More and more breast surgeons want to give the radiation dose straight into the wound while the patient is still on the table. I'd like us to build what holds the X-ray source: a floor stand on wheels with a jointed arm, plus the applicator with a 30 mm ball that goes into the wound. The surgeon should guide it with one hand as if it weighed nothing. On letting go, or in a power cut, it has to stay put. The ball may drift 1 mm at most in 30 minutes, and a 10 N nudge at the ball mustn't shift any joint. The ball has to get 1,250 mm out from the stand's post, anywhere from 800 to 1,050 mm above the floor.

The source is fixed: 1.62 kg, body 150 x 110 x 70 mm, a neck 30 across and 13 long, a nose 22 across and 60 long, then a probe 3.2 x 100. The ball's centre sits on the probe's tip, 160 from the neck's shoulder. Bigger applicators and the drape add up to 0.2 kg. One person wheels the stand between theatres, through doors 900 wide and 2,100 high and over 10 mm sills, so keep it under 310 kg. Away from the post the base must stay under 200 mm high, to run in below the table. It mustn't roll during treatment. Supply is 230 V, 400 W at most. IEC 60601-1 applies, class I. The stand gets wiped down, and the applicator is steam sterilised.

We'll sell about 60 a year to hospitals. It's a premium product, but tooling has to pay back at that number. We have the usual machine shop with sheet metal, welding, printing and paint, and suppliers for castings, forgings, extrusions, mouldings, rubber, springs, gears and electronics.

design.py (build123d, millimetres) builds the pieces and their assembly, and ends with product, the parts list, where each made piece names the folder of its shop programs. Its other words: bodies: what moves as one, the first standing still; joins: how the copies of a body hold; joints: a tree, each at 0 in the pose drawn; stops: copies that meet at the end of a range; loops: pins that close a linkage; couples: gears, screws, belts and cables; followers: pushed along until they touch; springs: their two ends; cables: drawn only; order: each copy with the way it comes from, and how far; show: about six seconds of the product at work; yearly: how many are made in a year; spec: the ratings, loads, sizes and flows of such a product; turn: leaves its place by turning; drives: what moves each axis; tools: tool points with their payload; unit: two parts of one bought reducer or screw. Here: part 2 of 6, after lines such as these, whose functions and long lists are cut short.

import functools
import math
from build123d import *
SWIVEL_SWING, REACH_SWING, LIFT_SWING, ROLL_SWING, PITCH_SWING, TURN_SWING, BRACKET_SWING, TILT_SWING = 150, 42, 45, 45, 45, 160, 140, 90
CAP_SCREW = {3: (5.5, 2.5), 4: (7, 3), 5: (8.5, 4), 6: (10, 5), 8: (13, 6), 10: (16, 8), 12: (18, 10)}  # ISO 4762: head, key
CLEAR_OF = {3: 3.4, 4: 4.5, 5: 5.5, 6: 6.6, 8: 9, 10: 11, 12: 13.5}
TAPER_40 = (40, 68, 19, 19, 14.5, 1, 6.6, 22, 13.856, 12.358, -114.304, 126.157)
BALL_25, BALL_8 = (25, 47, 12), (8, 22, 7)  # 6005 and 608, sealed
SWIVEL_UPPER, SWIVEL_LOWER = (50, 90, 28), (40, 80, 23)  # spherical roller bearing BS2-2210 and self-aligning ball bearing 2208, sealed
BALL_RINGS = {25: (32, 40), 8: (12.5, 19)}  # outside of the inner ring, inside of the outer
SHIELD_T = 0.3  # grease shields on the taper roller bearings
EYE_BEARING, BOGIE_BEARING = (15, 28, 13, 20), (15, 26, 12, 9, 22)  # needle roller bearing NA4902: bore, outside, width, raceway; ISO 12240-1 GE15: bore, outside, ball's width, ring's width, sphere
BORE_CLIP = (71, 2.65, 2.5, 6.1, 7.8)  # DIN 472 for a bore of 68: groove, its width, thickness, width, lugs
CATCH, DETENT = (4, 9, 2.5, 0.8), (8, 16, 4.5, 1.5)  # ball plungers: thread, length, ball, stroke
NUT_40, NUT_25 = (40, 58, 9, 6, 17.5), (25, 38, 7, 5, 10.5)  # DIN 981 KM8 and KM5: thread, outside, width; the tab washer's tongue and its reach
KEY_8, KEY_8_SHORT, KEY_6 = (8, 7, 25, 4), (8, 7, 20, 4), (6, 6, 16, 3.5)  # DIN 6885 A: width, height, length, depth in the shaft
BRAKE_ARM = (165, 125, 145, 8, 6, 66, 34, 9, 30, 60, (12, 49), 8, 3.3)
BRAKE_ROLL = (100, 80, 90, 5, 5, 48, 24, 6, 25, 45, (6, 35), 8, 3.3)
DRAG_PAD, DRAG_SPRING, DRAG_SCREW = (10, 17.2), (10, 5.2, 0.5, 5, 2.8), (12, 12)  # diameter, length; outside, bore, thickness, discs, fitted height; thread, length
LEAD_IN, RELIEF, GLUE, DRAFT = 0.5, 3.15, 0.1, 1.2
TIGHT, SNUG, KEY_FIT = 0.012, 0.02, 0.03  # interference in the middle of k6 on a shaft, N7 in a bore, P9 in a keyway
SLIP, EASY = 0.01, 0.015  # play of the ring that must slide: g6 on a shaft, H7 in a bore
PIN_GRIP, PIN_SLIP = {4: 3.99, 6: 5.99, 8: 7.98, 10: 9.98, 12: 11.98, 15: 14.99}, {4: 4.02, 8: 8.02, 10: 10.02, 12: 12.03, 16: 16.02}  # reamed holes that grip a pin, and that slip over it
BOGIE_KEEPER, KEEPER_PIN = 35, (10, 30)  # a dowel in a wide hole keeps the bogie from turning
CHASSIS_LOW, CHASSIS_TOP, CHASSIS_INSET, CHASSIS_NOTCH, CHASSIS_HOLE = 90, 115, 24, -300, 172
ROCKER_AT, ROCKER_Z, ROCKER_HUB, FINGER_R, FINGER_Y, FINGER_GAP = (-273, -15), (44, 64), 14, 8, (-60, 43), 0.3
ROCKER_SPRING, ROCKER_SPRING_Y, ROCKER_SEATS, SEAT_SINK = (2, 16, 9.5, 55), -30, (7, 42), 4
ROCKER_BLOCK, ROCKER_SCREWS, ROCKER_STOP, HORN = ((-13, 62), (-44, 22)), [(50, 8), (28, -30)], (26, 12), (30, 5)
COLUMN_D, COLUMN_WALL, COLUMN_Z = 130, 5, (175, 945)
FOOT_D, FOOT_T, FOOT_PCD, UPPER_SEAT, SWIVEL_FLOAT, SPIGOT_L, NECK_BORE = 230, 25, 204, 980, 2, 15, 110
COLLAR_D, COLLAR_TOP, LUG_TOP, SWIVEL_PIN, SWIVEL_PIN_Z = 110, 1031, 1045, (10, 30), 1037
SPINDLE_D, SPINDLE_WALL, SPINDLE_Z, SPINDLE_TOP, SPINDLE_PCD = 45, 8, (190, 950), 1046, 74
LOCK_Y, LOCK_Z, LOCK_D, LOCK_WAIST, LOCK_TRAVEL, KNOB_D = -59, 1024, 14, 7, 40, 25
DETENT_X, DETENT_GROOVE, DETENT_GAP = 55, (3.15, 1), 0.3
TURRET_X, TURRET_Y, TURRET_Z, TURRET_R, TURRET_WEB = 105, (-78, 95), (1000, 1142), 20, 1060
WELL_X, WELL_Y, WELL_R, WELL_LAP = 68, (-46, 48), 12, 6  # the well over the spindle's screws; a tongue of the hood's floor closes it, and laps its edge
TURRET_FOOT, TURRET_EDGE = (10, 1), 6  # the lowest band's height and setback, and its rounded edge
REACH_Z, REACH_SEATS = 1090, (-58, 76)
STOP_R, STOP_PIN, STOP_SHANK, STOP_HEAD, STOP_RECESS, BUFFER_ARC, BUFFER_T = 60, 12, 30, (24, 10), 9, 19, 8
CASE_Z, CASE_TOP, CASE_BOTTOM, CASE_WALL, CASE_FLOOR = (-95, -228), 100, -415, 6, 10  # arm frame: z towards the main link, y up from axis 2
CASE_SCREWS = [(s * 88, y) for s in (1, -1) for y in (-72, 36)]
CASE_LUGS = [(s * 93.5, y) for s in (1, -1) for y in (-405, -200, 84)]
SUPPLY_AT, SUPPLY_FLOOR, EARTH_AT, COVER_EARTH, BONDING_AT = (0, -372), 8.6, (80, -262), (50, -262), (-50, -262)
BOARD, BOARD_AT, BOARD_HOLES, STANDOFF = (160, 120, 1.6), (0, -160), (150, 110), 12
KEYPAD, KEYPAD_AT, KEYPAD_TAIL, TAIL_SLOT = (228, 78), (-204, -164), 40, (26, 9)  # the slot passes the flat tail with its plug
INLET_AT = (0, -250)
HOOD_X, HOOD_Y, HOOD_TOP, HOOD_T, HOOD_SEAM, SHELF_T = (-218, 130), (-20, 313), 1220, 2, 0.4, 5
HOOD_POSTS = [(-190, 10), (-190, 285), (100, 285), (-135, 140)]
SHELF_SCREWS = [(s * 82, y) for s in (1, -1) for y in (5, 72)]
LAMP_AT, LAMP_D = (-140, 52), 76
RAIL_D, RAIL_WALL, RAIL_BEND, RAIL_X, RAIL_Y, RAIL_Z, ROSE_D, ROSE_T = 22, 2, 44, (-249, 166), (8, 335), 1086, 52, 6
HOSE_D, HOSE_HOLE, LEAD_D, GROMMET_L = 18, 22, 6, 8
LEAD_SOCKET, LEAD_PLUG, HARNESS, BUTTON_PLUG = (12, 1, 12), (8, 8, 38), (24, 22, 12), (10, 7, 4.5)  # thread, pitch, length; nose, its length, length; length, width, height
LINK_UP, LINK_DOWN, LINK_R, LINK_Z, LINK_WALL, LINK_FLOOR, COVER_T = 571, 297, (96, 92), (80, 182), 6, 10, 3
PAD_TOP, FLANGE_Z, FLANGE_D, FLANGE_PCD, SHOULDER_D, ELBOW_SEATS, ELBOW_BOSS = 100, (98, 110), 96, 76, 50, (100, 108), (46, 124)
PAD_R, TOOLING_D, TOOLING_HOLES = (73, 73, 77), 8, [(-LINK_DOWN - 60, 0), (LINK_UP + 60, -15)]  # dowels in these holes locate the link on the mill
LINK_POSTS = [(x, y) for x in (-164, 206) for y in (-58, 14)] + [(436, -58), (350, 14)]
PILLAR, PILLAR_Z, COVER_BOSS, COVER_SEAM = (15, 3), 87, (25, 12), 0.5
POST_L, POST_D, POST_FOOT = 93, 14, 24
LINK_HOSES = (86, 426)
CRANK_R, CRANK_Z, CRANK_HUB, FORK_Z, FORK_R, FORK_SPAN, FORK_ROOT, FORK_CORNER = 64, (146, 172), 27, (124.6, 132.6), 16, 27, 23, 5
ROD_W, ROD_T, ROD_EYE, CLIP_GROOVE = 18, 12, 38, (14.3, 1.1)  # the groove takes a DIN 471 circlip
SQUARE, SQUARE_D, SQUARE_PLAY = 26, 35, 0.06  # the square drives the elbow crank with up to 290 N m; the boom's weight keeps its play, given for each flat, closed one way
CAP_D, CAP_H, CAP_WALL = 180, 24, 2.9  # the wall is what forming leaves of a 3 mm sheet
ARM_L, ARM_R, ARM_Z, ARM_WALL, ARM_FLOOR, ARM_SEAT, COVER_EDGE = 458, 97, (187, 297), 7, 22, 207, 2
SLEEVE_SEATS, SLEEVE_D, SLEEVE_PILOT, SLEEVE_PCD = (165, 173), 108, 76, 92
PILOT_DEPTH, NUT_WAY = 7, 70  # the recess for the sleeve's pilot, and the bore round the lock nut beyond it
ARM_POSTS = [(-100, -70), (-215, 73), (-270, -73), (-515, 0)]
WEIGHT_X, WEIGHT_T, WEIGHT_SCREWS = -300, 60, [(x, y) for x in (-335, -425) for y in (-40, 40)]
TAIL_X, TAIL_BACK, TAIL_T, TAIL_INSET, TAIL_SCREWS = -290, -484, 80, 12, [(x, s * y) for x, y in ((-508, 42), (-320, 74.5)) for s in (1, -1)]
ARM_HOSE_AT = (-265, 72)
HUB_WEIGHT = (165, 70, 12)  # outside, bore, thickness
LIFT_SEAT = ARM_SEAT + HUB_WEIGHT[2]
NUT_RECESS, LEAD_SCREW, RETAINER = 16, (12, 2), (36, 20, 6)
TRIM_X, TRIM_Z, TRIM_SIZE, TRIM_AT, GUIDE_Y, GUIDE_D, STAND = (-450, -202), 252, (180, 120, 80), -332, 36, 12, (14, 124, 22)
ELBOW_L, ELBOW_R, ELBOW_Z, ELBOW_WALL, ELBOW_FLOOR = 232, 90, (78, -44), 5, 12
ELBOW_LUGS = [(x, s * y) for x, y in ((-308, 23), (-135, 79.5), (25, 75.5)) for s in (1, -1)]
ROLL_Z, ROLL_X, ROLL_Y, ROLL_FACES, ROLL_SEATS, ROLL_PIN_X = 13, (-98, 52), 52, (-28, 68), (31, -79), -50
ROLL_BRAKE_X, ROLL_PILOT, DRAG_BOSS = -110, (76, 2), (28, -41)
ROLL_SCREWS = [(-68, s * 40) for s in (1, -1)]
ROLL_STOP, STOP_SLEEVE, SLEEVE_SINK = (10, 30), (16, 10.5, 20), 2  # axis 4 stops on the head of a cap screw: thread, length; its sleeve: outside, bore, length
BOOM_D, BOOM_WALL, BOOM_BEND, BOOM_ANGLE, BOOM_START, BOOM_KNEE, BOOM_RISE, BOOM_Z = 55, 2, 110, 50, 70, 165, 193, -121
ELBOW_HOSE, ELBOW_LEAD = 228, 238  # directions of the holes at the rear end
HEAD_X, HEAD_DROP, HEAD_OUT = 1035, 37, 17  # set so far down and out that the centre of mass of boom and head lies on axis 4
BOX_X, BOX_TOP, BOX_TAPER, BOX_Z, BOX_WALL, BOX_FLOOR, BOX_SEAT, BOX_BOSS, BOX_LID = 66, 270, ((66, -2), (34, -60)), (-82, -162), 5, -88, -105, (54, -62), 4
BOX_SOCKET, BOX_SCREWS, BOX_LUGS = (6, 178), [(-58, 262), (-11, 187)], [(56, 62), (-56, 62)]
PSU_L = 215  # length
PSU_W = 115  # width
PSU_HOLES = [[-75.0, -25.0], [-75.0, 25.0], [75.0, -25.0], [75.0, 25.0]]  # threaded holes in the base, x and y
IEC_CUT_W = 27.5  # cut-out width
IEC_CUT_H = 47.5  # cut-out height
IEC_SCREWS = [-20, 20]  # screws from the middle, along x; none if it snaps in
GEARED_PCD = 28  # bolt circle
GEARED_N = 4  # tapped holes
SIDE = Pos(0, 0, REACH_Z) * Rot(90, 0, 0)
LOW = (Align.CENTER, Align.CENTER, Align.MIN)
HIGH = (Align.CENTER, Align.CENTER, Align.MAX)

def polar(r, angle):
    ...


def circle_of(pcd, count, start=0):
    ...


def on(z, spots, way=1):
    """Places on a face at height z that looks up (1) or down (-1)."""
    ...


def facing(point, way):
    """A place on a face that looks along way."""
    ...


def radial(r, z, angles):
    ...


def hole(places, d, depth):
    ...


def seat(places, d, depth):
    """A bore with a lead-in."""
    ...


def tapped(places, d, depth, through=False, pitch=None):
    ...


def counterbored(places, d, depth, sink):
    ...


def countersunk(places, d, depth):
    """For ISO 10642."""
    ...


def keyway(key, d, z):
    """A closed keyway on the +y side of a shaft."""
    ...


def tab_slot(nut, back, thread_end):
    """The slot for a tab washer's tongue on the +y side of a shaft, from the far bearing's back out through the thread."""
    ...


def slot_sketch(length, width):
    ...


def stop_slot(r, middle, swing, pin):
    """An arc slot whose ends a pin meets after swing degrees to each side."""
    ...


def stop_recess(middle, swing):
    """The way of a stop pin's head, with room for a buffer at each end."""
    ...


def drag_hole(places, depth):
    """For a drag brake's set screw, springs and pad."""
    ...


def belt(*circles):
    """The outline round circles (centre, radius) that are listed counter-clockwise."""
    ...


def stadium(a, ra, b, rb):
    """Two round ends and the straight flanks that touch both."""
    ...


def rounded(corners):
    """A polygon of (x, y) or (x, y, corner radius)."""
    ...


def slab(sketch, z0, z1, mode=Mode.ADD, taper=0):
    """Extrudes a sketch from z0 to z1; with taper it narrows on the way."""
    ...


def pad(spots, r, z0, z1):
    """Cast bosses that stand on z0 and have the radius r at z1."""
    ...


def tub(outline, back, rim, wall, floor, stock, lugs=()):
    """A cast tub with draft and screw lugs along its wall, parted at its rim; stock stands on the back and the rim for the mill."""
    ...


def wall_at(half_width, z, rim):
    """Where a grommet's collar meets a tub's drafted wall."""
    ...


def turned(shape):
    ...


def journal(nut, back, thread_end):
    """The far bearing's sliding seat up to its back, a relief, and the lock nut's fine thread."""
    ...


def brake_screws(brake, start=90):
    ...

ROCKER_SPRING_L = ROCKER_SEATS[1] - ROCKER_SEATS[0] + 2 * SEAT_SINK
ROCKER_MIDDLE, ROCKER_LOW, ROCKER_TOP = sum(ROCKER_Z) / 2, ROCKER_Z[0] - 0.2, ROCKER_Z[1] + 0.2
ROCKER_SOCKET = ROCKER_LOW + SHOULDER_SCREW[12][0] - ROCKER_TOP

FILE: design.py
def make_rocker_block():
    """Hangs under the chassis, with the rocker's pivot and a lug for its spring."""
    (x0, x1), (y0, y1), lug = *ROCKER_BLOCK, ROCKER_SEATS[1]
    with BuildPart() as part:
        slab(rounded([(x0, y0), (x1, y0), (x1, y1), (x0, y1)]), ROCKER_TOP, CHASSIS_LOW)
        slab(rounded([(lug, y0), (x1, y0), (x1, y1), (lug, y1)]), ROCKER_TOP, ROCKER_Z[0] - 1)
        hole(on(ROCKER_TOP, [(0, 0)], -1), PIN_SLIP[12], ROCKER_SOCKET)
        tapped(on(ROCKER_TOP, [(0, 0)], -1), 10, CHASSIS_LOW - ROCKER_TOP, True)
        tapped(on(CHASSIS_LOW, ROCKER_SCREWS), 8, 17)
        seat(on(ROCKER_TOP, [ROCKER_STOP], -1), PIN_GRIP[KEEPER_PIN[0]], CHASSIS_LOW - ROCKER_TOP)
        hole([facing((lug, ROCKER_SPRING_Y, ROCKER_MIDDLE), (-1, 0, 0))], ROCKER_SPRING[1] + 1, SEAT_SINK)
    return part.part


def make_rocker_spring():
    return tube(ROCKER_SPRING[1], ROCKER_SPRING[0], 0, ROCKER_SPRING_L)


# ---- Column and axis 1 ----
COLUMN_BORE = COLUMN_D - 2 * COLUMN_WALL
# Both ends are finished on the lathe, and welded on a mandrel at necks 35 from their seats. The two bearings align themselves, and the lower one floats both ways.
SWIVEL_SEAT, FOOT_TOP = CHASSIS_TOP, CHASSIS_TOP + FOOT_T
LOWER_SEAT, UPPER_MOUTH = SWIVEL_SEAT + SWIVEL_FLOAT + SWIVEL_LOWER[2], UPPER_SEAT + SWIVEL_UPPER[2]
COLUMN_FOOT = (CHASSIS_TOP, [(FOOT_D, FOOT_TOP), (COLUMN_D, COLUMN_Z[0]), (COLUMN_BORE - 0.4, COLUMN_Z[0] + SPIGOT_L)], [(SWIVEL_LOWER[1] + EASY, LOWER_SEAT + SWIVEL_FLOAT), (73, FOOT_TOP + 8), (NECK_BORE, COLUMN_Z[0] + SPIGOT_L)])
COLUMN_HEAD = (COLUMN_Z[1] - SPIGOT_L, [(COLUMN_BORE - 0.4, COLUMN_Z[1]), (COLUMN_D, TURRET_Z[0] - 2), (COLLAR_D, LUG_TOP)],
               [(NECK_BORE, UPPER_SEAT - 10), (82, UPPER_SEAT), (SWIVEL_UPPER[1] - SNUG, UPPER_MOUTH), ((SWIVEL_UPPER[1] - SNUG, 92), UPPER_MOUTH + 2), (92, LUG_TOP)])
SPINDLE_BORE = SPINDLE_D - 2 * SPINDLE_WALL
SPINDLE_HEAD = (SPINDLE_Z[1] - 25, [(SPINDLE_BORE - 0.2, SPINDLE_Z[1]), (SPINDLE_D, UPPER_SEAT - 2), (SWIVEL_UPPER[0] - SLIP, UPPER_MOUTH), (60, SPINDLE_TOP - 18), (88, SPINDLE_TOP), (39.98, SPINDLE_TOP + 6)], [(14, SPINDLE_TOP + 6)])
# The spindle's foot hangs upside down: its z runs down from the swivel brake's seat.
SWIVEL_NUT = (NUT_40, -SWIVEL_FLOAT, 11.5 - SWIVEL_FLOAT)  # the nut stands out of the foot, for a hook spanner
SPINDLE_FOOT = (SWIVEL_SEAT - SPINDLE_Z[0] - 25, [(SPINDLE_BORE - 0.2, SWIVEL_SEAT - SPINDLE_Z[0]), (48, SWIVEL_SEAT - LOWER_SEAT), *journal(*SWIVEL_NUT), (30, 43)], [(12, 43)])
SWIVEL_PIN_AT = radial(44, SWIVEL_PIN_Z, [90])
SWIVEL_PIN_IN = SWIVEL_PIN[1] - (COLLAR_D / 2 - 44)


def make_column_foot():
    with BuildPart() as part:
        turned(COLUMN_FOOT)
        hole(on(FOOT_TOP, circle_of(FOOT_PCD, 8, 22.5)), CLEAR_OF[12], FOOT_T)
        tapped(on(SWIVEL_SEAT, brake_screws(BRAKE_ARM), -1), 8, FOOT_T, True)
    return part.part


def tube(d, wall, z0, z1):
    with BuildPart() as part:
        with BuildSketch(Plane.XY.offset(z0)):
            Circle(d / 2)
            Circle(d / 2 - wall, mode=Mode.SUBTRACT)
        extrude(amount=z1 - z0)
    return part.part


def make_column_tube():
    return tube(COLUMN_D, COLUMN_WALL, *COLUMN_Z)


def swivel_way():
    """The way of the spindle's stop pin over the collar; the lug that is left stops it at both ends."""
    half = 180 - SWIVEL_SWING
    apex = Vector(0, -SWIVEL_PIN[0] / 2 / math.sin(math.radians(half)))
    with BuildSketch() as sketch:
        Circle(COLLAR_D / 2 + 9)
        Circle(COLLAR_D / 2 - 18, mode=Mode.SUBTRACT)
        add(rounded([tuple(apex + Vector(polar(r, 270 + angle)))[:2] for r, angle in ((0, 0), (COLLAR_D, -half), (COLLAR_D, half))]), mode=Mode.SUBTRACT)
    return sketch.sketch


def make_column_head():
    """Set on the tube so that the lock rod lies along x when the turret is parked."""
    with BuildPart() as part:
        turned(COLUMN_HEAD)
        slab(swivel_way(), COLLAR_TOP, LUG_TOP, Mode.SUBTRACT)
        with Locations((0, LOCK_Y + LOCK_D / 2 + 0.2, LOCK_Z - LOCK_D / 2 - 1)):  # flat for the lock rod
            Box(COLLAR_D, 20, 40, align=(Align.CENTER, Align.MAX, Align.MIN), mode=Mode.SUBTRACT)
    return part.part


def make_spindle_head():
    with BuildPart() as part:
        turned(SPINDLE_HEAD)
        tapped(on(SPINDLE_TOP, circle_of(SPINDLE_PCD, 6)), 8, 18, True)
        hole(SWIVEL_PIN_AT, PIN_GRIP[SWIVEL_PIN[0]], SWIVEL_PIN_IN + 1)
    return part.part


def make_spindle_tube():
    return tube(SPINDLE_D, SPINDLE_WALL, *SPINDLE_Z)


def make_spindle_foot():
    with BuildPart() as part:
        turned(SPINDLE_FOOT)
        keyway(KEY_8, 30, 26)
        extrude(tab_slot(*SWIVEL_NUT), 5, mode=Mode.SUBTRACT)
    return part.part


# ---- Turret ----
ROSE_SCREWS = [(0, s * 19) for s in (1, -1)]
ROSES = [Plane((s * TURRET_X, RAIL_Y[0], RAIL_Z), (0, s, 0), (s, 0, 0)).location for s in (1, -1)]


DETENT_AT = on(TURRET_Z[0], [(DETENT_X, LOCK_Y)], -1)


def turret_outline(inset=0):
    x, front, rear = TURRET_X - inset, TURRET_Y[0] + inset, TURRET_Y[1] - inset
    return rounded([(x, front, TURRET_R - inset), *[(s * x, rear, 8) if inset else (s * x, rear) for s in (1, -1)], (-x, front, TURRET_R - inset)])


def make_turret():
    (front, rear), (low, top) = TURRET_Y, TURRET_Z
    with BuildPart() as part:
        slab(turret_outline(), low + TURRET_FOOT[0], top)
        slab(turret_outline(TURRET_FOOT[1]), low, low + TURRET_FOOT[0])
        fillet(part.faces().sort_by(Axis.Z)[0].edges(), TURRET_EDGE)
        slab(rounded([(s * WELL_X, WELL_Y[k], WELL_R) for s, k in ((-1, 0), (1, 0), (1, 1), (-1, 1))]), TURRET_WEB, top, Mode.SUBTRACT)
        hole(on(low, [(0, 0)], -1), COLLAR_D + 2, SPINDLE_TOP - low)
        seat(on(SPINDLE_TOP, [(0, 0)], -1), 40, TURRET_WEB - SPINDLE_TOP)
        hole(on(TURRET_WEB, circle_of(SPINDLE_PCD, 6)), CLEAR_OF[8], TURRET_WEB - SPINDLE_TOP)
        near, far = [facing((0, front, REACH_Z), (0, -1, 0))], [facing((0, rear, REACH_Z), (0, 1, 0))]
        hole(near, 60, 40)
        hole(far, 60, 55)
        seat(near, TAPER_40[1] + EASY, REACH_SEATS[0] - front)
        seat(far, TAPER_40[1] - SNUG, rear - REACH_SEATS[1])
        extrude(SIDE * Pos(0, 0, -front) * stop_recess(270, REACH_SWING), -STOP_RECESS, mode=Mode.SUBTRACT)
        tapped([SIDE * p for p in on(-rear, CASE_SCREWS, -1)], 8, 18)
        tapped([SIDE * p for p in on(-rear, brake_screws(BRAKE_ARM, 270), -1)], 8, 18)
        hole([facing((TURRET_X, LOCK_Y, LOCK_Z), (1, 0, 0))], LOCK_D + 0.1, 2 * TURRET_X)
        tapped(DETENT_AT, DETENT[0], LOCK_Z - 5 - low, True)
        tapped([rose * p for rose in ROSES for p in on(0, ROSE_SCREWS)], 5, 13)
        tapped(on(top, SHELF_SCREWS), 5, 12)
    return part.part


LOCK_END = TURRET_X + 1
LOCK_GROOVES = [step for z in (DETENT_X, DETENT_X + LOCK_TRAVEL) for step in ((LOCK_D, z - DETENT_GROOVE[0] / 2), (LOCK_D - 2 * DETENT_GROOVE[1], z + DETENT_GROOVE[0] / 2))]
LOCK_ROD = (-LOCK_END - 10, [(6, -LOCK_END - 2, 1), (4.6, -LOCK_END), (LOCK_D, -19), (LOCK_WAIST, 19), *LOCK_GROOVES, (LOCK_D, LOCK_END + LOCK_TRAVEL), (4.6, LOCK_END + LOCK_TRAVEL + 2), (6, LOCK_END + LOCK_TRAVEL + 10, 1)], [])


def make_lock_rod():
    """Pushed across, it fills the whole flat on the column's collar and locks the swivel for transport; a sprung ball keeps it at either end."""
    with BuildPart() as part:
        turned(LOCK_ROD)
    return part.part


RAIL_ROSE = (0, [(ROSE_D, ROSE_T), (RAIL_D - 2 * RAIL_WALL - 0.2, ROSE_T + 5)], [])


def make_rail_rose():
    with BuildPart() as part:
        turned(RAIL_ROSE)
        countersunk(on(ROSE_T, ROSE_SCREWS), 5, ROSE_T)
    return part.part


def bent_tube(corners, radius, d, wall):
    with BuildPart() as part:
        with BuildLine() as path:
            FilletPolyline(*corners, radius=radius)
        for run in path.edges():
            with BuildSketch(Plane(run @ 0, z_dir=run % 0)):
                Circle(d / 2)
                Circle(d / 2 - wall, mode=Mode.SUBTRACT)
            sweep(path=run)
    return part.part


RAIL_PATH = [(x, y, RAIL_Z) for x, y in ((TURRET_X + ROSE_T, RAIL_Y[0]), (RAIL_X[1], RAIL_Y[0]), (RAIL_X[1], RAIL_Y[1]), (RAIL_X[0], RAIL_Y[1]), (RAIL_X[0], RAIL_Y[0]), (-TURRET_X - ROSE_T, RAIL_Y[0]))]


def make_push_rail():
    return bent_tube(RAIL_PATH, RAIL_BEND, RAIL_D, RAIL_WALL)


def grid(at, pitch):
    return [(at[0] + i * pitch[0] / 2, at[1] + j * pitch[1] / 2) for i in (1, -1) for j in (1, -1)]


def case_outline(inset=0):
    r, top = TURRET_X - inset, CASE_TOP - inset
    with BuildSketch() as sketch:
        with BuildLine():
            ThreePointArc((-r, CASE_BOTTOM), (0, CASE_BOTTOM - r), (r, CASE_BOTTOM))
            Polyline((r, CASE_BOTTOM), (r, top), (-r, top), (-r, CASE_BOTTOM))
        make_face()
        fillet(sketch.vertices().group_by(Axis.Y)[-1], 22 - inset)
    return sketch.sketch


def case_casting(stock=0):
    return tub(case_outline, *CASE_Z, CASE_WALL, CASE_FLOOR, stock, CASE_LUGS)


CASE_WAY = (-66, 76)
CASE_SEAT = CASE_Z[0] - CASE_FLOOR + 2
SUPPLY_SCREWS = [(SUPPLY_AT[0] + y, SUPPLY_AT[1] + x) for x, y in PSU_HOLES]
CASE_HOSES = [facing((-wall_at(TURRET_X, -135, CASE_Z[1]), y, -135), (-1, 0, 0)) for y in (-112, -240)]
KEYPAD_FACE = Plane((TURRET_X - 3, *KEYPAD_AT), (0, 1, 0), (1, 0, 0))


def keypad_outline(grow=0):
    return rounded([(i * (KEYPAD[0] / 2 + grow), j * (KEYPAD[1] / 2 + grow), 8 + grow) for i, j in ((1, 1), (-1, 1), (-1, -1), (1, -1))])


def tail_slot():
    return KEYPAD_FACE * Pos(KEYPAD_TAIL, 0) * Rot(0, 0, 90) * slot_sketch(*TAIL_SLOT)


def supply_seat():
    return rounded([(SUPPLY_AT[0] + i * (PSU_W / 2 + 4), SUPPLY_AT[1] + j * (PSU_L / 2 + 4), 10) for i, j in ((1, 1), (-1, 1), (-1, -1), (1, -1))])


def make_electronics_housing():
    back, rim = CASE_Z
    floor = back - CASE_FLOOR
    with BuildPart() as part:
        add(case_casting())
        hole(on(floor, [(0, 0)], -1), BRAKE_ARM[0] + 3, 2)
        hole(on(floor - 4, CASE_SCREWS + grid(BOARD_AT, BOARD_HOLES) + [EARTH_AT], -1), 15, 6)
        slab(supply_seat(), floor, back - SUPPLY_FLOOR, Mode.SUBTRACT)
        hole(on(back, [(0, 0)]), 66, CASE_FLOOR)
        hole(on(back, CASE_SCREWS + brake_screws(BRAKE_ARM, 270)), CLEAR_OF[8], CASE_FLOOR)
        tapped(on(back, grid(BOARD_AT, BOARD_HOLES)), 3, CASE_FLOOR, True)
        countersunk(on(back, SUPPLY_SCREWS), 4, CASE_FLOOR)
        tapped(on(back, [EARTH_AT]), 4, CASE_FLOOR, True)
        tapped(on(rim, CASE_LUGS, -1), 4, 11)
        extrude(KEYPAD_FACE * keypad_outline(0.5), 5, mode=Mode.SUBTRACT)
        extrude(tail_slot(), -10, mode=Mode.SUBTRACT)
        hole(CASE_HOSES, HOSE_HOLE, 14)
        hole(on(back, [CASE_WAY]), 12.5, CASE_FLOOR)  # wires from the hood
    return part.part


INLET_SCREWS = [(INLET_AT[0] + x, INLET_AT[1]) for x in IEC_SCREWS]  # IEC 60320 C14 with switch and fuses


def make_electronics_cover():
    rim = CASE_Z[1]
    with BuildPart() as part:
        slab(case_outline(), rim, rim - COVER_T)
        with Locations((*INLET_AT, rim)):
            Box(IEC_CUT_W, IEC_CUT_H, 20, mode=Mode.SUBTRACT)
        for y in (-440, -90):  # vents
            for k in range(7):
                slab(Pos(0, y + 10 * k) * slot_sketch(120, 4), rim, rim - COVER_T, Mode.SUBTRACT)
        tapped(on(rim, INLET_SCREWS), 3, COVER_T, True)
        hole(on(rim, CASE_LUGS), CLEAR_OF[4], COVER_T)
        hole(on(rim, [COVER_EARTH]), PIN_GRIP[4], COVER_T)  # for a self-clinching stud
        hole(on(rim, [BONDING_AT]), CLEAR_OF[6], COVER_T)
    return part.part


def make_brake_board():
    with BuildPart() as part:
        Box(*BOARD, align=LOW)
        hole(on(BOARD[2], grid((0, 0), BOARD_HOLES)), 3.2, BOARD[2])
    return part.part


TONGUE_X, TONGUE_Y = WELL_X + WELL_LAP, WELL_Y[0] - WELL_LAP
HOOD_NOTCH = (2 * (TONGUE_X + HOOD_SEAM), SHELF_T + HOOD_SEAM)


def make_hood_floor():
    low, inset = TURRET_Z[1], HOOD_T + 0.5
    with BuildPart() as part:
        slab(rounded([(HOOD_X[i] + (1 - 2 * i) * inset, HOOD_Y[j] + (1 - 2 * j) * inset, 3) for i, j in ((0, 0), (1, 0), (1, 1), (0, 1))]), low, low + SHELF_T)
        slab(rounded([(-TONGUE_X, 0), (-TONGUE_X, TONGUE_Y, WELL_R + WELL_LAP), (TONGUE_X, TONGUE_Y, WELL_R + WELL_LAP), (TONGUE_X, 0)]), low, low + SHELF_T)
        near, far, half = -CASE_Z[0] - 1, -CASE_Z[1] + COVER_T + 5, TURRET_X + 1
        slab(rounded([(-half, near), (half, near), (half, far), (-half, far)]), low, low + SHELF_T, Mode.SUBTRACT)
        hole(on(low + SHELF_T, [(-40, 15)]), 44, SHELF_T)  # wires from the turret
        hole(on(low + SHELF_T, SHELF_SCREWS), CLEAR_OF[5], SHELF_T)
        countersunk(on(low, HOOD_POSTS, -1), 5, SHELF_T)
    return part.part


def make_hood():
    """A folded pan, open below; its walls close the corners under the bends."""
    (x0, x1), (y0, y1), low, t = HOOD_X, HOOD_Y, TURRET_Z[1], HOOD_T
    with BuildPart() as part:
        for plane, (a, b), (c, d) in ((Plane.YZ, HOOD_Y, HOOD_X), (Plane.XZ, HOOD_X, (-y1, -y0))):
            with BuildSketch(plane.offset(c + 2 * t)):
                add(rounded([(a, low), (b, low), (b, HOOD_TOP, 2 * t), (a, HOOD_TOP, 2 * t)]))
                add(rounded([(a + t, low), (b - t, low), (b - t, HOOD_TOP - t, t), (a + t, HOOD_TOP - t, t)]), mode=Mode.SUBTRACT)
            extrude(amount=d - c - 4 * t)
        for x, y, size in [(x, (y0 + y1) / 2, (t, y1 - y0 - 2 * t - 2 * HOOD_SEAM)) for x in (x0 + t / 2, x1 - t / 2)] + [((x0 + x1) / 2, y, (x1 - x0, t)) for y in (y0 + t / 2, y1 - t / 2)]:
            with Locations((x, y, low)):
                Box(*size, HOOD_TOP - low - 3 * t, align=LOW)
        with Locations((0, y0 + t / 2, low)):  # passes the floor's tongue
            Box(HOOD_NOTCH[0], t, HOOD_NOTCH[1], align=LOW, mode=Mode.SUBTRACT)
        hole(on(HOOD_TOP, [LAMP_AT]), 10, t)
    return part.part


COVER_POST = (0, [(POST_D, POST_L - 3), (POST_FOOT, POST_L - GLUE)], [])
HOOD_POST_L = HOOD_TOP - HOOD_T - TURRET_Z[1] - SHELF_T
HOOD_POST = (0, [(POST_D, HOOD_POST_L - 3), (POST_FOOT, HOOD_POST_L - GLUE)], [])


def post(shape):
    """Bonded to a cover and screwed from behind, so that the cover's face stays plain."""
    with BuildPart() as part:
        turned(shape)
        tapped(on(0, [(0, 0)], -1), 5, 16)
    return part.part


def make_cover_post():
    return post(COVER_POST)


def make_hood_post():
    return post(HOOD_POST)


# ---- Main link, axes 2 and 3 ----
PIVOTS = [(-LINK_DOWN, 0), (0, 0), (LINK_UP, 0)]
FLANGE_SCREWS = circle_of(FLANGE_PCD, 6, 30)
ELBOW_SCREWS = [polar(FLANGE_PCD / 2, a) for a in (45, 90, 135, 225, 270, 315)]
CLIP_GROOVES = (ELBOW_SEATS[0] + BORE_CLIP[2] - BORE_CLIP[1], ELBOW_SEATS[1] - BORE_CLIP[2])
BOSS_FACE = ELBOW_SEATS[1] + TAPER_40[4]  # the cast boss is faced flush with the far outer ring, clear of the crank's fork
LINK_HOLES = [facing((x, wall_at(LINK_R[0] + (LINK_R[1] - LINK_R[0]) * (x + LINK_DOWN) / (LINK_UP + LINK_DOWN), 107, LINK_Z[1]), 107), (0, 1, 0)) for x in LINK_HOSES]


def link_outline(inset=0):
    return stadium(PIVOTS[0], LINK_R[0] - inset, PIVOTS[2], LINK_R[1] - inset)


def link_casting(stock=0):
    back, rim = LINK_Z
    floor = back + LINK_FLOOR
    with BuildPart() as part:
        add(tub(link_outline, back, rim, LINK_WALL, LINK_FLOOR, stock))
        for pivot, r in zip(PIVOTS, PAD_R):
            pad([pivot], r, floor - 1, PAD_TOP)
        pad(PIVOTS[2:], ELBOW_BOSS[0], floor, ELBOW_BOSS[1])
        fillet([e for e in part.edges().filter_by(GeomType.CIRCLE) if abs(e.arc_center.Z - PAD_TOP) < 0.01 and e.radius < 50], 3)
        for a, b in ((-LINK_DOWN + 62, -62), (62, LINK_UP - 62)):  # stiffening ribs
            slab(Pos((a + b) / 2, -24) * slot_sketch(b - a, 9), floor - 1, floor + 30, taper=2)
        fillet(part.faces().filter_by(Plane.XY).sort_by(Axis.Z)[1].inner_wires()[0].edges(), 3)
    return part.part


def boss_facing():
    with BuildSketch() as sketch:
        with Locations(PIVOTS[2]):
            Circle(ELBOW_BOSS[0] + 5)
    return sketch.sketch


def make_main_link():
    back, rim = LINK_Z
    floor = back + LINK_FLOOR
    with BuildPart() as part:
        add(link_casting())
        hole(on(PAD_TOP, PIVOTS[:2]), FLANGE_D + 2, PAD_TOP - FLANGE_Z[0])
        seat(on(FLANGE_Z[0], PIVOTS[:2]), SHOULDER_D, FLANGE_Z[0] - back)
        tapped(on(FLANGE_Z[0], [(p + x, y) for p, _ in PIVOTS[:2] for x, y in FLANGE_SCREWS]), 8, FLANGE_Z[0] - back, True)
        slab(boss_facing(), BOSS_FACE, ELBOW_BOSS[1], Mode.SUBTRACT)
        seat(on(BOSS_FACE, PIVOTS[2:]), TAPER_40[1] + EASY, BOSS_FACE - back)  # one bore for both bearings, which two circlips keep apart
        with Locations((*PIVOTS[2], back)):
            Cone((TAPER_40[1] + EASY) / 2 + LEAD_IN, (TAPER_40[1] + EASY) / 2, LEAD_IN, align=LOW, mode=Mode.SUBTRACT)
        with Locations(*[(*PIVOTS[2], z) for z in CLIP_GROOVES]):
            Cylinder(BORE_CLIP[0] / 2, BORE_CLIP[1], align=LOW, mode=Mode.SUBTRACT)
        hole(on(back, [(-STOP_R, 0)], -1), PIN_GRIP[STOP_PIN], PAD_TOP - back)
        hole(on(back, TOOLING_HOLES, -1), PIN_SLIP[TOOLING_D], PAD_TOP - back)
        slab(Pos(*PIVOTS[2]) * stop_recess(90, LIFT_SWING), back, back + STOP_RECESS, Mode.SUBTRACT)
        hole(on(floor, LINK_POSTS), PILLAR[0] + 2 * GLUE, floor - PILLAR_Z)
        countersunk(on(back, LINK_POSTS, -1), 8, LINK_FLOOR)
        hole(LINK_HOLES, HOSE_HOLE, 12)
    return part.part


STOP_PIN_SHAPE = (-STOP_SHANK, [(STOP_PIN + TIGHT, 0), STOP_HEAD], [])


def make_stop_pin():
    """The recess's floor lies just over its head, so it can't work out."""
    with BuildPart() as part:
        turned(STOP_PIN_SHAPE)
    return part.part


def make_stop_buffer():
    """Drawn about the joint's axis; its hollow meets the pin's head on the x axis."""
    with BuildPart() as part:
        with BuildSketch():
            add(stop_slot(STOP_R, BUFFER_ARC / 2, BUFFER_ARC / 2, STOP_HEAD[0] - 0.2))
            with Locations((STOP_R, 0)):
                Circle(STOP_HEAD[0] / 2, mode=Mode.SUBTRACT)
            split(bisect_by=Plane.XZ.offset(-0.3 * STOP_HEAD[0]), keep=Keep.BOTTOM)
        extrude(amount=BUFFER_T / 2, both=True)
    return part.part


def link_sheet(side):
    """The link's face, parted behind the weight arm, so that the cover slides out with the weight arm in place."""
    with BuildPart() as part:
        with BuildSketch(Plane.XY.offset(LINK_Z[1])):
            add(link_outline())
            with Locations(PIVOTS[0]):
                Circle(SLEEVE_D / 2 + 2, mode=Mode.SUBTRACT)
            split(bisect_by=Plane.YZ.offset(side * COVER_SEAM / 2 - LINK_DOWN), keep=Keep.TOP if side > 0 else Keep.BOTTOM)
        extrude(amount=COVER_T)
    return part.part


def make_link_cover():
    return link_sheet(1)


def make_link_foot_cover():
    return link_sheet(-1)


BOSS_Z = LINK_Z[1] - GLUE - COVER_BOSS[1]


def make_cover_pillar():
    return tube(*PILLAR, PILLAR_Z, BOSS_Z)

def make_cover_boss():
    """Bonded to the link's cover; its screw comes from behind, through a pillar."""
    with BuildPart() as part:
        Cylinder(COVER_BOSS[0] / 2, COVER_BOSS[1], align=LOW)
        tapped(on(0, [(0, 0)], -1), 8, COVER_BOSS[1], True)
    return part.part


CAP_R = (CAP_D**2 / 4 + CAP_H**2) / (2 * CAP_H)


def cap_body(under=0, low=0):
    with BuildPart() as part:
        with Locations((0, 0, CAP_H - CAP_R)):
            Sphere(CAP_R - under)
        split(bisect_by=Plane.XY.offset(low))
    return part.part


def make_elbow_cap():
    with BuildPart() as part:
        add(cap_body())
        add(cap_body(CAP_WALL, -1), mode=Mode.SUBTRACT)
    return part.part


# The reach shaft's z runs from the link into the turret. Each lock nut stands clear of its housing, for a hook spanner.
REACH_NUT, FOOT_NUT, LIFT_NUT = [(NUT_40, seats[1] + TAPER_40[2], end) for seats, end in ((REACH_SEATS, TURRET_Y[1] + 11.5), (SLEEVE_SEATS, ARM_SEAT - 4), (ELBOW_SEATS, CRANK_Z[0]))]
TAPER_ROOM = TAPER_40[2] + SHIELD_T
REACH_SHAFT = (-FLANGE_Z[1], [(FLANGE_D, -FLANGE_Z[0]), (SHOULDER_D - 0.02, REACH_SEATS[0] - TAPER_ROOM), (40 + TIGHT, REACH_SEATS[0]), *journal(*REACH_NUT), (30, -CASE_SEAT + 43)], [])
FOOT_AXLE = (FLANGE_Z[0] - 10, [(SHOULDER_D - 0.02, FLANGE_Z[0]), (FLANGE_D, FLANGE_Z[1]), (SHOULDER_D, SLEEVE_SEATS[0] - TAPER_ROOM), (40 + TIGHT, SLEEVE_SEATS[0]), *journal(*FOOT_NUT), (30, LIFT_SEAT + 43)], [])
ELBOW_FLANGE = (ROLL_FACES[1] - 6, ELBOW_Z[0])
ELBOW_SHAFT = (ELBOW_FLANGE[0], [(FLANGE_D - 0.02, ELBOW_FLANGE[1]), (SHOULDER_D, ELBOW_SEATS[0] - TAPER_ROOM), (40 + TIGHT, ELBOW_SEATS[0]), *journal(*LIFT_NUT), (SQUARE_D, CRANK_Z[1] - 3), ((SQUARE_D, SQUARE - 2), CRANK_Z[1] - 0.5)], [])
FORK_IN, FORK_OUT, ROD_Z = CRANK_R - FORK_R - 3, CRANK_R + FORK_R + 1, (FORK_Z[1] + CRANK_Z[0]) / 2
FOOT_SLEEVE = (FORK_Z[0], [(2 * FORK_OUT, CRANK_Z[1]), (SLEEVE_D, ARM_Z[0]), (SLEEVE_PILOT - 0.02, ARM_Z[0] + 6)], [(2 * FORK_IN, CRANK_Z[0]), (TAPER_40[1] + EASY, SLEEVE_SEATS[0]), (60, SLEEVE_SEATS[1]), (TAPER_40[1] - SNUG, ARM_Z[0] + 6)])
CLIP_Z = FORK_Z[0] - 0.1 - CLIP_GROOVE[1]
CRANK_PIN = (CLIP_Z - 2, [(EYE_BEARING[0] + TIGHT, CLIP_Z), (CLIP_GROOVE[0], CLIP_Z + CLIP_GROOVE[1]), (EYE_BEARING[0] + TIGHT, CRANK_Z[1]), (18, CRANK_Z[1] + 3)], [])
CRANK_WASHER = (0, [(42, 5)], [(CLEAR_OF[6], 5)])


def make_reach_shaft():
    with BuildPart() as part:
        turned(REACH_SHAFT)
        hole(on(-FLANGE_Z[0], FLANGE_SCREWS), CLEAR_OF[8], FLANGE_Z[1] - FLANGE_Z[0])
        keyway(KEY_8, 30, -CASE_SEAT + 26)
        extrude(tab_slot(*REACH_NUT), 5, mode=Mode.SUBTRACT)
    return part.part


def make_foot_axle():
    with BuildPart() as part:
        turned(FOOT_AXLE)
        hole(on(FLANGE_Z[1], FLANGE_SCREWS), CLEAR_OF[8], FLANGE_Z[1] - FLANGE_Z[0])
        keyway(KEY_8, 30, LIFT_SEAT + 26)
        extrude(tab_slot(*FOOT_NUT), 5, mode=Mode.SUBTRACT)
    return part.part


def make_elbow_shaft():
    with BuildPart() as part:
        turned(ELBOW_SHAFT)
        counterbored(on(ELBOW_FLANGE[1], ELBOW_SCREWS), 8, ELBOW_FLANGE[1] - ELBOW_FLANGE[0], 9)
        with Locations((0, 0, CRANK_Z[0])):
            with PolarLocations(SQUARE / 2 - SQUARE_PLAY, 4):
                Box(10, SQUARE_D, 30, align=(Align.MIN, Align.CENTER, Align.MIN), mode=Mode.SUBTRACT)
        tapped(on(CRANK_Z[1] - 0.5, [(0, 0)]), 6, 14)
        extrude(tab_slot(*LIFT_NUT), 5, mode=Mode.SUBTRACT)
    return part.part


def fork_circles(side):
    """A fork's end round the pin, and its root, which lies away from the tie rod on the side +y (1) or -y (-1)."""
    return (polar(CRANK_R, 180 - side * FORK_SPAN), FORK_R), ((-CRANK_R, 0), FORK_R)


def fork_gap(side):
    """The room between a fork's cheeks, on a plane at the crank's end."""
    low, top, root = FORK_Z[1], CRANK_Z[0], side * FORK_ROOT
    return Plane.YZ.offset(-FORK_OUT) * rounded([(-root - side * 8, low), (root, low, FORK_CORNER), (root, top, FORK_CORNER), (-root - side * 8, top)])


def finish_fork(side):
    """Parts the cheeks, and reams both for the pin."""
    extrude(fork_gap(side), FORK_OUT - FORK_IN + 6, dir=(1, 0, 0), mode=Mode.SUBTRACT)
    hole(on(CRANK_Z[1], [(-CRANK_R, 0)]), PIN_GRIP[EYE_BEARING[0]], CRANK_Z[1] - FORK_Z[0])


def make_elbow_crank():
    with BuildPart() as part:
        slab(belt(((0, 0), CRANK_HUB), *fork_circles(1)), *CRANK_Z)
        slab(belt(*fork_circles(1)), FORK_Z[0], CRANK_Z[0])
        hole(on(CRANK_Z[0], [(0, 0)], -1), SQUARE - 0.2, CRANK_Z[1] - CRANK_Z[0])  # for the broach
        with Locations((0, 0, CRANK_Z[0])):
            Box(SQUARE, SQUARE, CRANK_Z[1] - CRANK_Z[0], align=LOW, mode=Mode.SUBTRACT)
        finish_fork(1)
    return part.part


def make_crank_pin():
    with BuildPart() as part:
        turned(CRANK_PIN)
    return part.part


def make_crank_washer():
    with BuildPart() as part:
        turned(CRANK_WASHER)
        countersunk(on(5, [(0, 0)]), 6, 5)
    return part.part


def make_foot_sleeve():
    """The weight arm's hub; its rim is the lower crank."""
    with BuildPart() as part:
        turned(FOOT_SLEEVE)
        with BuildSketch(Plane.XY.offset(FORK_Z[0])):
            Circle(FORK_OUT + 1)
            add(belt(*fork_circles(-1)), mode=Mode.SUBTRACT)
        extrude(amount=CRANK_Z[0] - FORK_Z[0], mode=Mode.SUBTRACT)
        finish_fork(-1)
        tapped(on(ARM_Z[0], circle_of(SLEEVE_PCD, 6)), 8, 17)
    return part.part


ROD_L = LINK_UP + LINK_DOWN
ROD_CLAMPS = [(x, 0) for x in (45, ROD_L - 45)]  # holes that hold it down while the eyes are bored


def make_tie_rod():
    """One piece with both eyes, and no thread that could loosen."""
    eyes = [(0, 0), (ROD_L, 0)]
    with BuildPart() as part:
        with BuildSketch() as outline:
            Rectangle(ROD_L, ROD_W, align=(Align.MIN, Align.CENTER))
            with Locations(*eyes):
                Circle(ROD_EYE / 2)
            fillet([v for v in outline.vertices() if abs(abs(v.Y) - ROD_W / 2) < 0.01], ROD_W)
        extrude(amount=ROD_T / 2, both=True)
        seat(on(ROD_T / 2, eyes), EYE_BEARING[1] - SNUG, ROD_T)
        hole(on(ROD_T / 2, ROD_CLAMPS), CLEAR_OF[5], ROD_T)
    return part.part


# ---- Weight arm ----
STAND_X = (TRIM_X[0] - STAND[0] / 2, TRIM_X[1] + STAND[0] / 2)
STAND_SCREWS = (-53, 53)
ARM_HOLE = on(ARM_Z[0], [ARM_HOSE_AT], -1)[0]


def arm_outline(inset=0):
    return stadium((-ARM_L, 0), ARM_R - inset, (0, 0), ARM_R - inset)


def arm_casting(stock=0):
    return tub(arm_outline, *ARM_Z, ARM_WALL, ARM_FLOOR, stock)


def stand_seat(x):
    return Pos(x, 0) * Rot(0, 0, 90) * slot_sketch(STAND[1] + 18, 22)


def make_weight_arm():
    back, rim = ARM_Z
    floor = back + ARM_FLOOR
    with BuildPart() as part:
        add(arm_casting())
        hole(on(floor, [(0, 0)]), BRAKE_ARM[0] + 2, floor - ARM_SEAT)
        for x in STAND_X:
            slab(stand_seat(x), floor, ARM_SEAT, Mode.SUBTRACT)
        seat(on(back, [(0, 0)], -1), SLEEVE_PILOT, PILOT_DEPTH)
        hole(on(back, [(0, 0)], -1), NUT_WAY, ARM_FLOOR)
        counterbored(on(ARM_SEAT, circle_of(SLEEVE_PCD, 6)), 8, ARM_SEAT - back, 9)
        tapped(on(ARM_SEAT, brake_screws(BRAKE_ARM, 0)), 8, ARM_SEAT - back, True)
        tapped(on(ARM_SEAT, [(x, y) for x in STAND_X for y in STAND_SCREWS]), 6, ARM_SEAT - back, True)
        counterbored(on(floor, WEIGHT_SCREWS), 10, ARM_FLOOR, 11)
        hole(on(floor, ARM_POSTS), 19, floor - rim + POST_L)
        countersunk(on(back, ARM_POSTS, -1), 5, ARM_FLOOR)
        hole([ARM_HOLE], HOSE_HOLE, ARM_FLOOR)
        tapped(on(floor, TAIL_SCREWS), 8, ARM_FLOOR, True)
    return part.part


def make_weight_arm_cover():
    with BuildPart() as part:
        slab(arm_outline(), ARM_Z[1], ARM_Z[1] + COVER_T)
        fillet(part.faces().sort_by(Axis.Z)[-1].edges(), COVER_EDGE)
    return part.part


def weight_outline():
    with BuildSketch() as sketch:
        add(arm_outline((ARM_Z[1] - ARM_Z[0]) * math.tan(math.radians(DRAFT))))
        split(bisect_by=Plane.YZ.offset(WEIGHT_X), keep=Keep.BOTTOM)
        fillet(sketch.vertices().group_by(Axis.X)[-1], 8)
    return sketch.sketch


def make_counterweight():
    with BuildPart() as part:
        slab(weight_outline(), ARM_Z[0] - WEIGHT_T, ARM_Z[0])
        tapped(on(ARM_Z[0], WEIGHT_SCREWS), 10, 23)
        hole(on(ARM_Z[0], [p for p in ARM_POSTS if p[0] < WEIGHT_X]), 13, WEIGHT_T)  # way to the cover's rearmost screw
    return part.part


def make_hub_weight():
    """Lies under the lift brake, where it balances axis 2 and leaves axis 3 alone."""
    outside, bore, thick = HUB_WEIGHT
    with BuildPart() as part:
        add(tube(outside, (outside - bore) / 2, ARM_SEAT, LIFT_SEAT))
        hole(on(LIFT_SEAT, brake_screws(BRAKE_ARM, 0)), CLEAR_OF[8], thick)
    return part.part


TAIL_TOP = ARM_Z[0] + ARM_FLOOR + TAIL_T


def make_tail_weight():
    """A horseshoe that fills the weight arm's rear end round the trim weight's way."""
    half = STAND[1] / 2 + 2
    with BuildPart() as part:
        with BuildSketch(Plane.XY.offset(TAIL_TOP)):
            add(arm_outline(TAIL_INSET))
            split(bisect_by=Plane.YZ.offset(TAIL_X), keep=Keep.BOTTOM)
            add(rounded([(TAIL_BACK, -half, 4), (0, -half), (0, half), (TAIL_BACK, half, 4)]), mode=Mode.SUBTRACT)
        extrude(amount=-TAIL_T)
        countersunk(on(TAIL_TOP, TAIL_SCREWS), 8, TAIL_T)
        hole(on(TAIL_TOP, [p for p in ARM_POSTS if p[0] < TAIL_X]), POST_D + 4, TAIL_T)
    return part.part


MOTOR_SCREWS = circle_of(GEARED_PCD, GEARED_N, 45)
GUIDES = [(0, s * GUIDE_Y) for s in (1, -1)]
STAND_LOW = TRIM_Z - ARM_SEAT


def make_guide_stand():
    """z runs along the guides, from the face that the trim weight meets; x points to the weight arm's floor."""
    thick, width, height = STAND
    with BuildPart() as part:
        slab(rounded([(STAND_LOW, -width / 2), (STAND_LOW, width / 2), (-height, width / 2, 1.5), (-height, -width / 2, 1.5)]), -thick, 0)
        seat(on(0, GUIDES), GUIDE_D - SNUG, 10)
        seat(on(-thick, [(0, 0)], -1), BALL_8[1] + EASY, BALL_8[2])  # for the gear motor's boss or the screw's bearing
        hole(on(0, [(0, 0)]), BALL_RINGS[8][1], thick)
        counterbored(on(0, MOTOR_SCREWS), 3, thick, 4)
        hole([facing((-height, y, -thick / 2), (-1, 0, 0)) for y in STAND_SCREWS], CLEAR_OF[6], STAND_LOW + height)
    return part.part


RETAINER_SHAPE = (0, [(RETAINER[0], RETAINER[2])], [(RETAINER[1], RETAINER[2])])


def make_bearing_retainer():
    with BuildPart() as part:
        turned(RETAINER_SHAPE)
        tapped(on(RETAINER[2], MOTOR_SCREWS), 3, RETAINER[2], True)
    return part.part


GUIDE_L = TRIM_X[1] - TRIM_X[0] + 19
NUT_SCREWS = [(s * 16, 0) for s in (1, -1)]


def make_trim_weight():
    length, width, height = TRIM_SIZE
    with BuildPart() as part:
        Box(height, width, length, align=LOW)
        seat(on(length, GUIDES) + on(0, GUIDES, -1), 16 - SNUG, 20)
        hole(on(length, GUIDES + [(0, 0)]), 13, length)
        hole(on(length, [(0, 0)]), 44, NUT_RECESS)
        hole(on(length, [(0, 0)]), 20.5, NUT_RECESS + 22)
        tapped(on(length - NUT_RECESS, NUT_SCREWS), 4, 10)
    return part.part


# ---- Elbow housing, axis 4 and boom ----
ELBOW_HOLE, SOURCE_LEAD_HOLE = [Pos(-ELBOW_L, 0, 0) * radial(wall_at(ELBOW_R, z, ELBOW_Z[1]), z, [angle])[0] for z, angle in ((35, ELBOW_HOSE), (-5, ELBOW_LEAD))]


def elbow_outline(inset=0):
    return stadium((-ELBOW_L, 0), ELBOW_R - inset, (0, 0), ELBOW_R - inset)


def elbow_casting(stock=0):
    return tub(elbow_outline, *ELBOW_Z, ELBOW_WALL, ELBOW_FLOOR, stock, ELBOW_LUGS)


def roll_block_seat():
    (x0, x1), y = ROLL_X, ROLL_Y + 5
    return rounded([(x0 - 5, -y, 10), (x1 + 5, -y, 10), (x1 + 5, y, 10), (x0 - 5, y, 10)])


def make_elbow_housing():
    back, rim = ELBOW_Z
    with BuildPart() as part:
        add(elbow_casting())
        slab(roll_block_seat(), back - ELBOW_FLOOR, ROLL_FACES[1], Mode.SUBTRACT)
        seat(on(back, [(0, 0)]), FLANGE_D, ELBOW_FLOOR)
        hole(on(back, [(-STOP_R, 0)]), PIN_GRIP[STOP_PIN], ELBOW_FLOOR)
        countersunk(on(back, ROLL_SCREWS), 8, ELBOW_FLOOR)
        hole([facing((ELBOW_R + 1, 0, ROLL_Z), (1, 0, 0))], BOOM_D + 16, 26)
        hole([ELBOW_HOLE], HOSE_HOLE, 14)
        tapped([SOURCE_LEAD_HOLE], LEAD_SOCKET[0], 10, True, LEAD_SOCKET[1])
        tapped(on(rim, ELBOW_LUGS, -1), 4, 11)
    return part.part


def make_elbow_cover():
    rim = ELBOW_Z[1]
    with BuildPart() as part:
        slab(elbow_outline(), rim, rim - COVER_T)
        hole(on(rim, ELBOW_LUGS), CLEAR_OF[4], COVER_T)
    return part.part


ROLL_BRAKE = Pos(ROLL_BRAKE_X, 0, ROLL_Z) * Plane((0, 0, 0), (0, 1, 0), (-1, 0, 0)).location * Rot(0, 0, 180)
ROLL_RING_L = ROLL_X[0] - ROLL_BRAKE_X
ROLL_BRAKE_RING = (-ROLL_RING_L - ROLL_PILOT[1] + 0.2, [(ROLL_PILOT[0] - 0.05, -ROLL_RING_L), (BRAKE_ROLL[0], 0)], [(67, 0)])
ROLL_STOP_SEAT = TAPER_40[0] / 2 - SLEEVE_SINK
ROLL_STOP_R = ROLL_STOP_SEAT + STOP_SLEEVE[2] + ROLL_STOP[0]


def make_roll_block():
    (x0, x1), (low, top) = ROLL_X, ROLL_FACES
    window = ROLL_STOP_R * math.sin(math.radians(ROLL_SWING)) + CAP_SCREW[ROLL_STOP[0]][0] / 2 * math.cos(math.radians(ROLL_SWING))
    with BuildPart() as part:
        slab(rounded([(x0, -ROLL_Y), (x1, -ROLL_Y), (x1, ROLL_Y), (x0, ROLL_Y)]), low, top)
        with Locations((0, 0, low)):
            Cylinder(DRAG_BOSS[0] / 2, low - DRAG_BOSS[1], align=HIGH)
        front, rear = [facing((x1, 0, ROLL_Z), (1, 0, 0))], [facing((x0, 0, ROLL_Z), (-1, 0, 0))]
        hole(front, 60, x1 - x0)
        seat(front, TAPER_40[1] + EASY, x1 - ROLL_SEATS[0])
        hole(rear, *ROLL_PILOT)
        seat([rear[0] * Pos(0, 0, -ROLL_PILOT[1])], TAPER_40[1] - SNUG, ROLL_SEATS[1] - x0 - ROLL_PILOT[1])
        drag_hole(on(DRAG_BOSS[1], [(0, 0)], -1), ROLL_Z - DRAG_BOSS[1] - 26)
        seat(on(top, [(0, 0)]), FLANGE_D, top - ELBOW_FLANGE[0])
        tapped(on(ELBOW_FLANGE[0], ELBOW_SCREWS), 8, 16)
        tapped(on(top, ROLL_SCREWS), 8, 18)
        hole(on(top, [(-STOP_R, 0)]), PIN_SLIP[STOP_PIN], 20.5)  # the lift's stop pin also clocks the block in its housing
        tapped([ROLL_BRAKE * p for p in on(-ROLL_RING_L, brake_screws(BRAKE_ROLL))], 5, 15)
        slab(rounded([(ROLL_PIN_X + i * 14, j * window, 6) for i, j in ((1, 1), (-1, 1), (-1, -1), (1, -1))]), low, ROLL_Z, Mode.SUBTRACT)  # its walls stop the roll
    return part.part


def make_roll_brake_ring():
    """Goes on over the lock nut once that is set, and carries the brake."""
    with BuildPart() as part:
        turned(ROLL_BRAKE_RING)
        hole(on(0, brake_screws(BRAKE_ROLL)), CLEAR_OF[5], ROLL_RING_L)
    return part.part


def make_drag_pad():
    with BuildPart() as part:
        Cylinder(DRAG_PAD[0] / 2, DRAG_PAD[1], align=LOW)
    return part.part


# The roll spindle's z runs backwards from the elbow.
ROLL_NUT = (NUT_40, -ROLL_SEATS[1] + TAPER_40[2], -ROLL_BRAKE_X - 0.5)
ROLL_SPINDLE = (-BOOM_START - 28, [(BOOM_D - 2 * BOOM_WALL - 0.2, -BOOM_START), (BOOM_D, -ROLL_SEATS[0] - TAPER_ROOM), (40 + TIGHT, -ROLL_SEATS[0]), *journal(*ROLL_NUT), (25, -ROLL_BRAKE_X + 33)], [(14, -ROLL_BRAKE_X + 33)])


def make_roll_spindle():
    with BuildPart() as part:
        turned(ROLL_SPINDLE)
        keyway(KEY_8_SHORT, 25, -ROLL_BRAKE_X + 19)
        extrude(tab_slot(*ROLL_NUT), 5, mode=Mode.SUBTRACT)
        stop = [facing((0, TAPER_40[0] / 2, -ROLL_PIN_X), (0, 1, 0))]
        hole(stop, STOP_SLEEVE[0] + 0.5, SLEEVE_SINK)
        tapped(stop, ROLL_STOP[0], 16, True)
    return part.part


BOOM_OUT = BOOM_Z + HEAD_OUT
BOOM_OFFSET = math.hypot(BOOM_RISE, BOOM_OUT - ROLL_Z)
BOOM_PATH = [(BOOM_START, 0, ROLL_Z), (BOOM_KNEE, 0, ROLL_Z), (BOOM_KNEE + BOOM_OFFSET / math.tan(math.radians(BOOM_ANGLE)), BOOM_RISE, BOOM_OUT), (HEAD_X + BOX_SOCKET[0] - 2, BOOM_RISE, BOOM_OUT)]
BOOM_Y, BOOM_PIN_X, BOOM_CLAMPS = BOOM_RISE + HEAD_DROP, -29, (-50, -9)  # in the head box


def make_boom():
    with BuildPart() as part:
        add(bent_tube(BOOM_PATH, BOOM_BEND, BOOM_D, BOOM_WALL))
        hole(on(BOOM_OUT - BOOM_D / 2, [(HEAD_X + BOOM_PIN_X, BOOM_RISE)], -1), PIN_SLIP[8], BOOM_D)
    return part.part


# ---- Head, axes 5 and 6 ----
def box_outline(inset=0):
    (x0, y0), (x1, y1) = BOX_TAPER
    with BuildSketch() as sketch:
        add(rounded([(BOX_X, BOX_TOP, 6), (-BOX_X, BOX_TOP, 6), (-x0, y0, 15), (-x1, y1, 15), (x1, y1, 15), (x0, y0, 15)]))
    return sketch.sketch


def box_room(low_y=None):
    (x0, y0), (x1, y1), w, (sx, sy) = *BOX_TAPER, BOX_WALL, BOX_SOCKET
    upper = [(BOX_X - w, BOX_TOP - w, 10), (sx, BOX_TOP - w, 10), (sx, sy, 6), (w - BOX_X, sy, 10)]
    lugs_left = [(w - BOX_X, 84, 10), (-49, 72, 6), (-49, 52, 6), (w - BOX_X, 40, 10)]
    if low_y:
        return rounded(upper + [(w - BOX_X, low_y, 10), (BOX_X - w, low_y, 10)])
    lower = [(w - x0, y0 + 2, 12), (2 - x1, y1 + w, 12), (x1 - 2, y1 + w, 12), (x0 - w, y0 + 2, 12)]
    return rounded(upper + lugs_left + lower + [(-x, y, r) for x, y, r in lugs_left[::-1]])
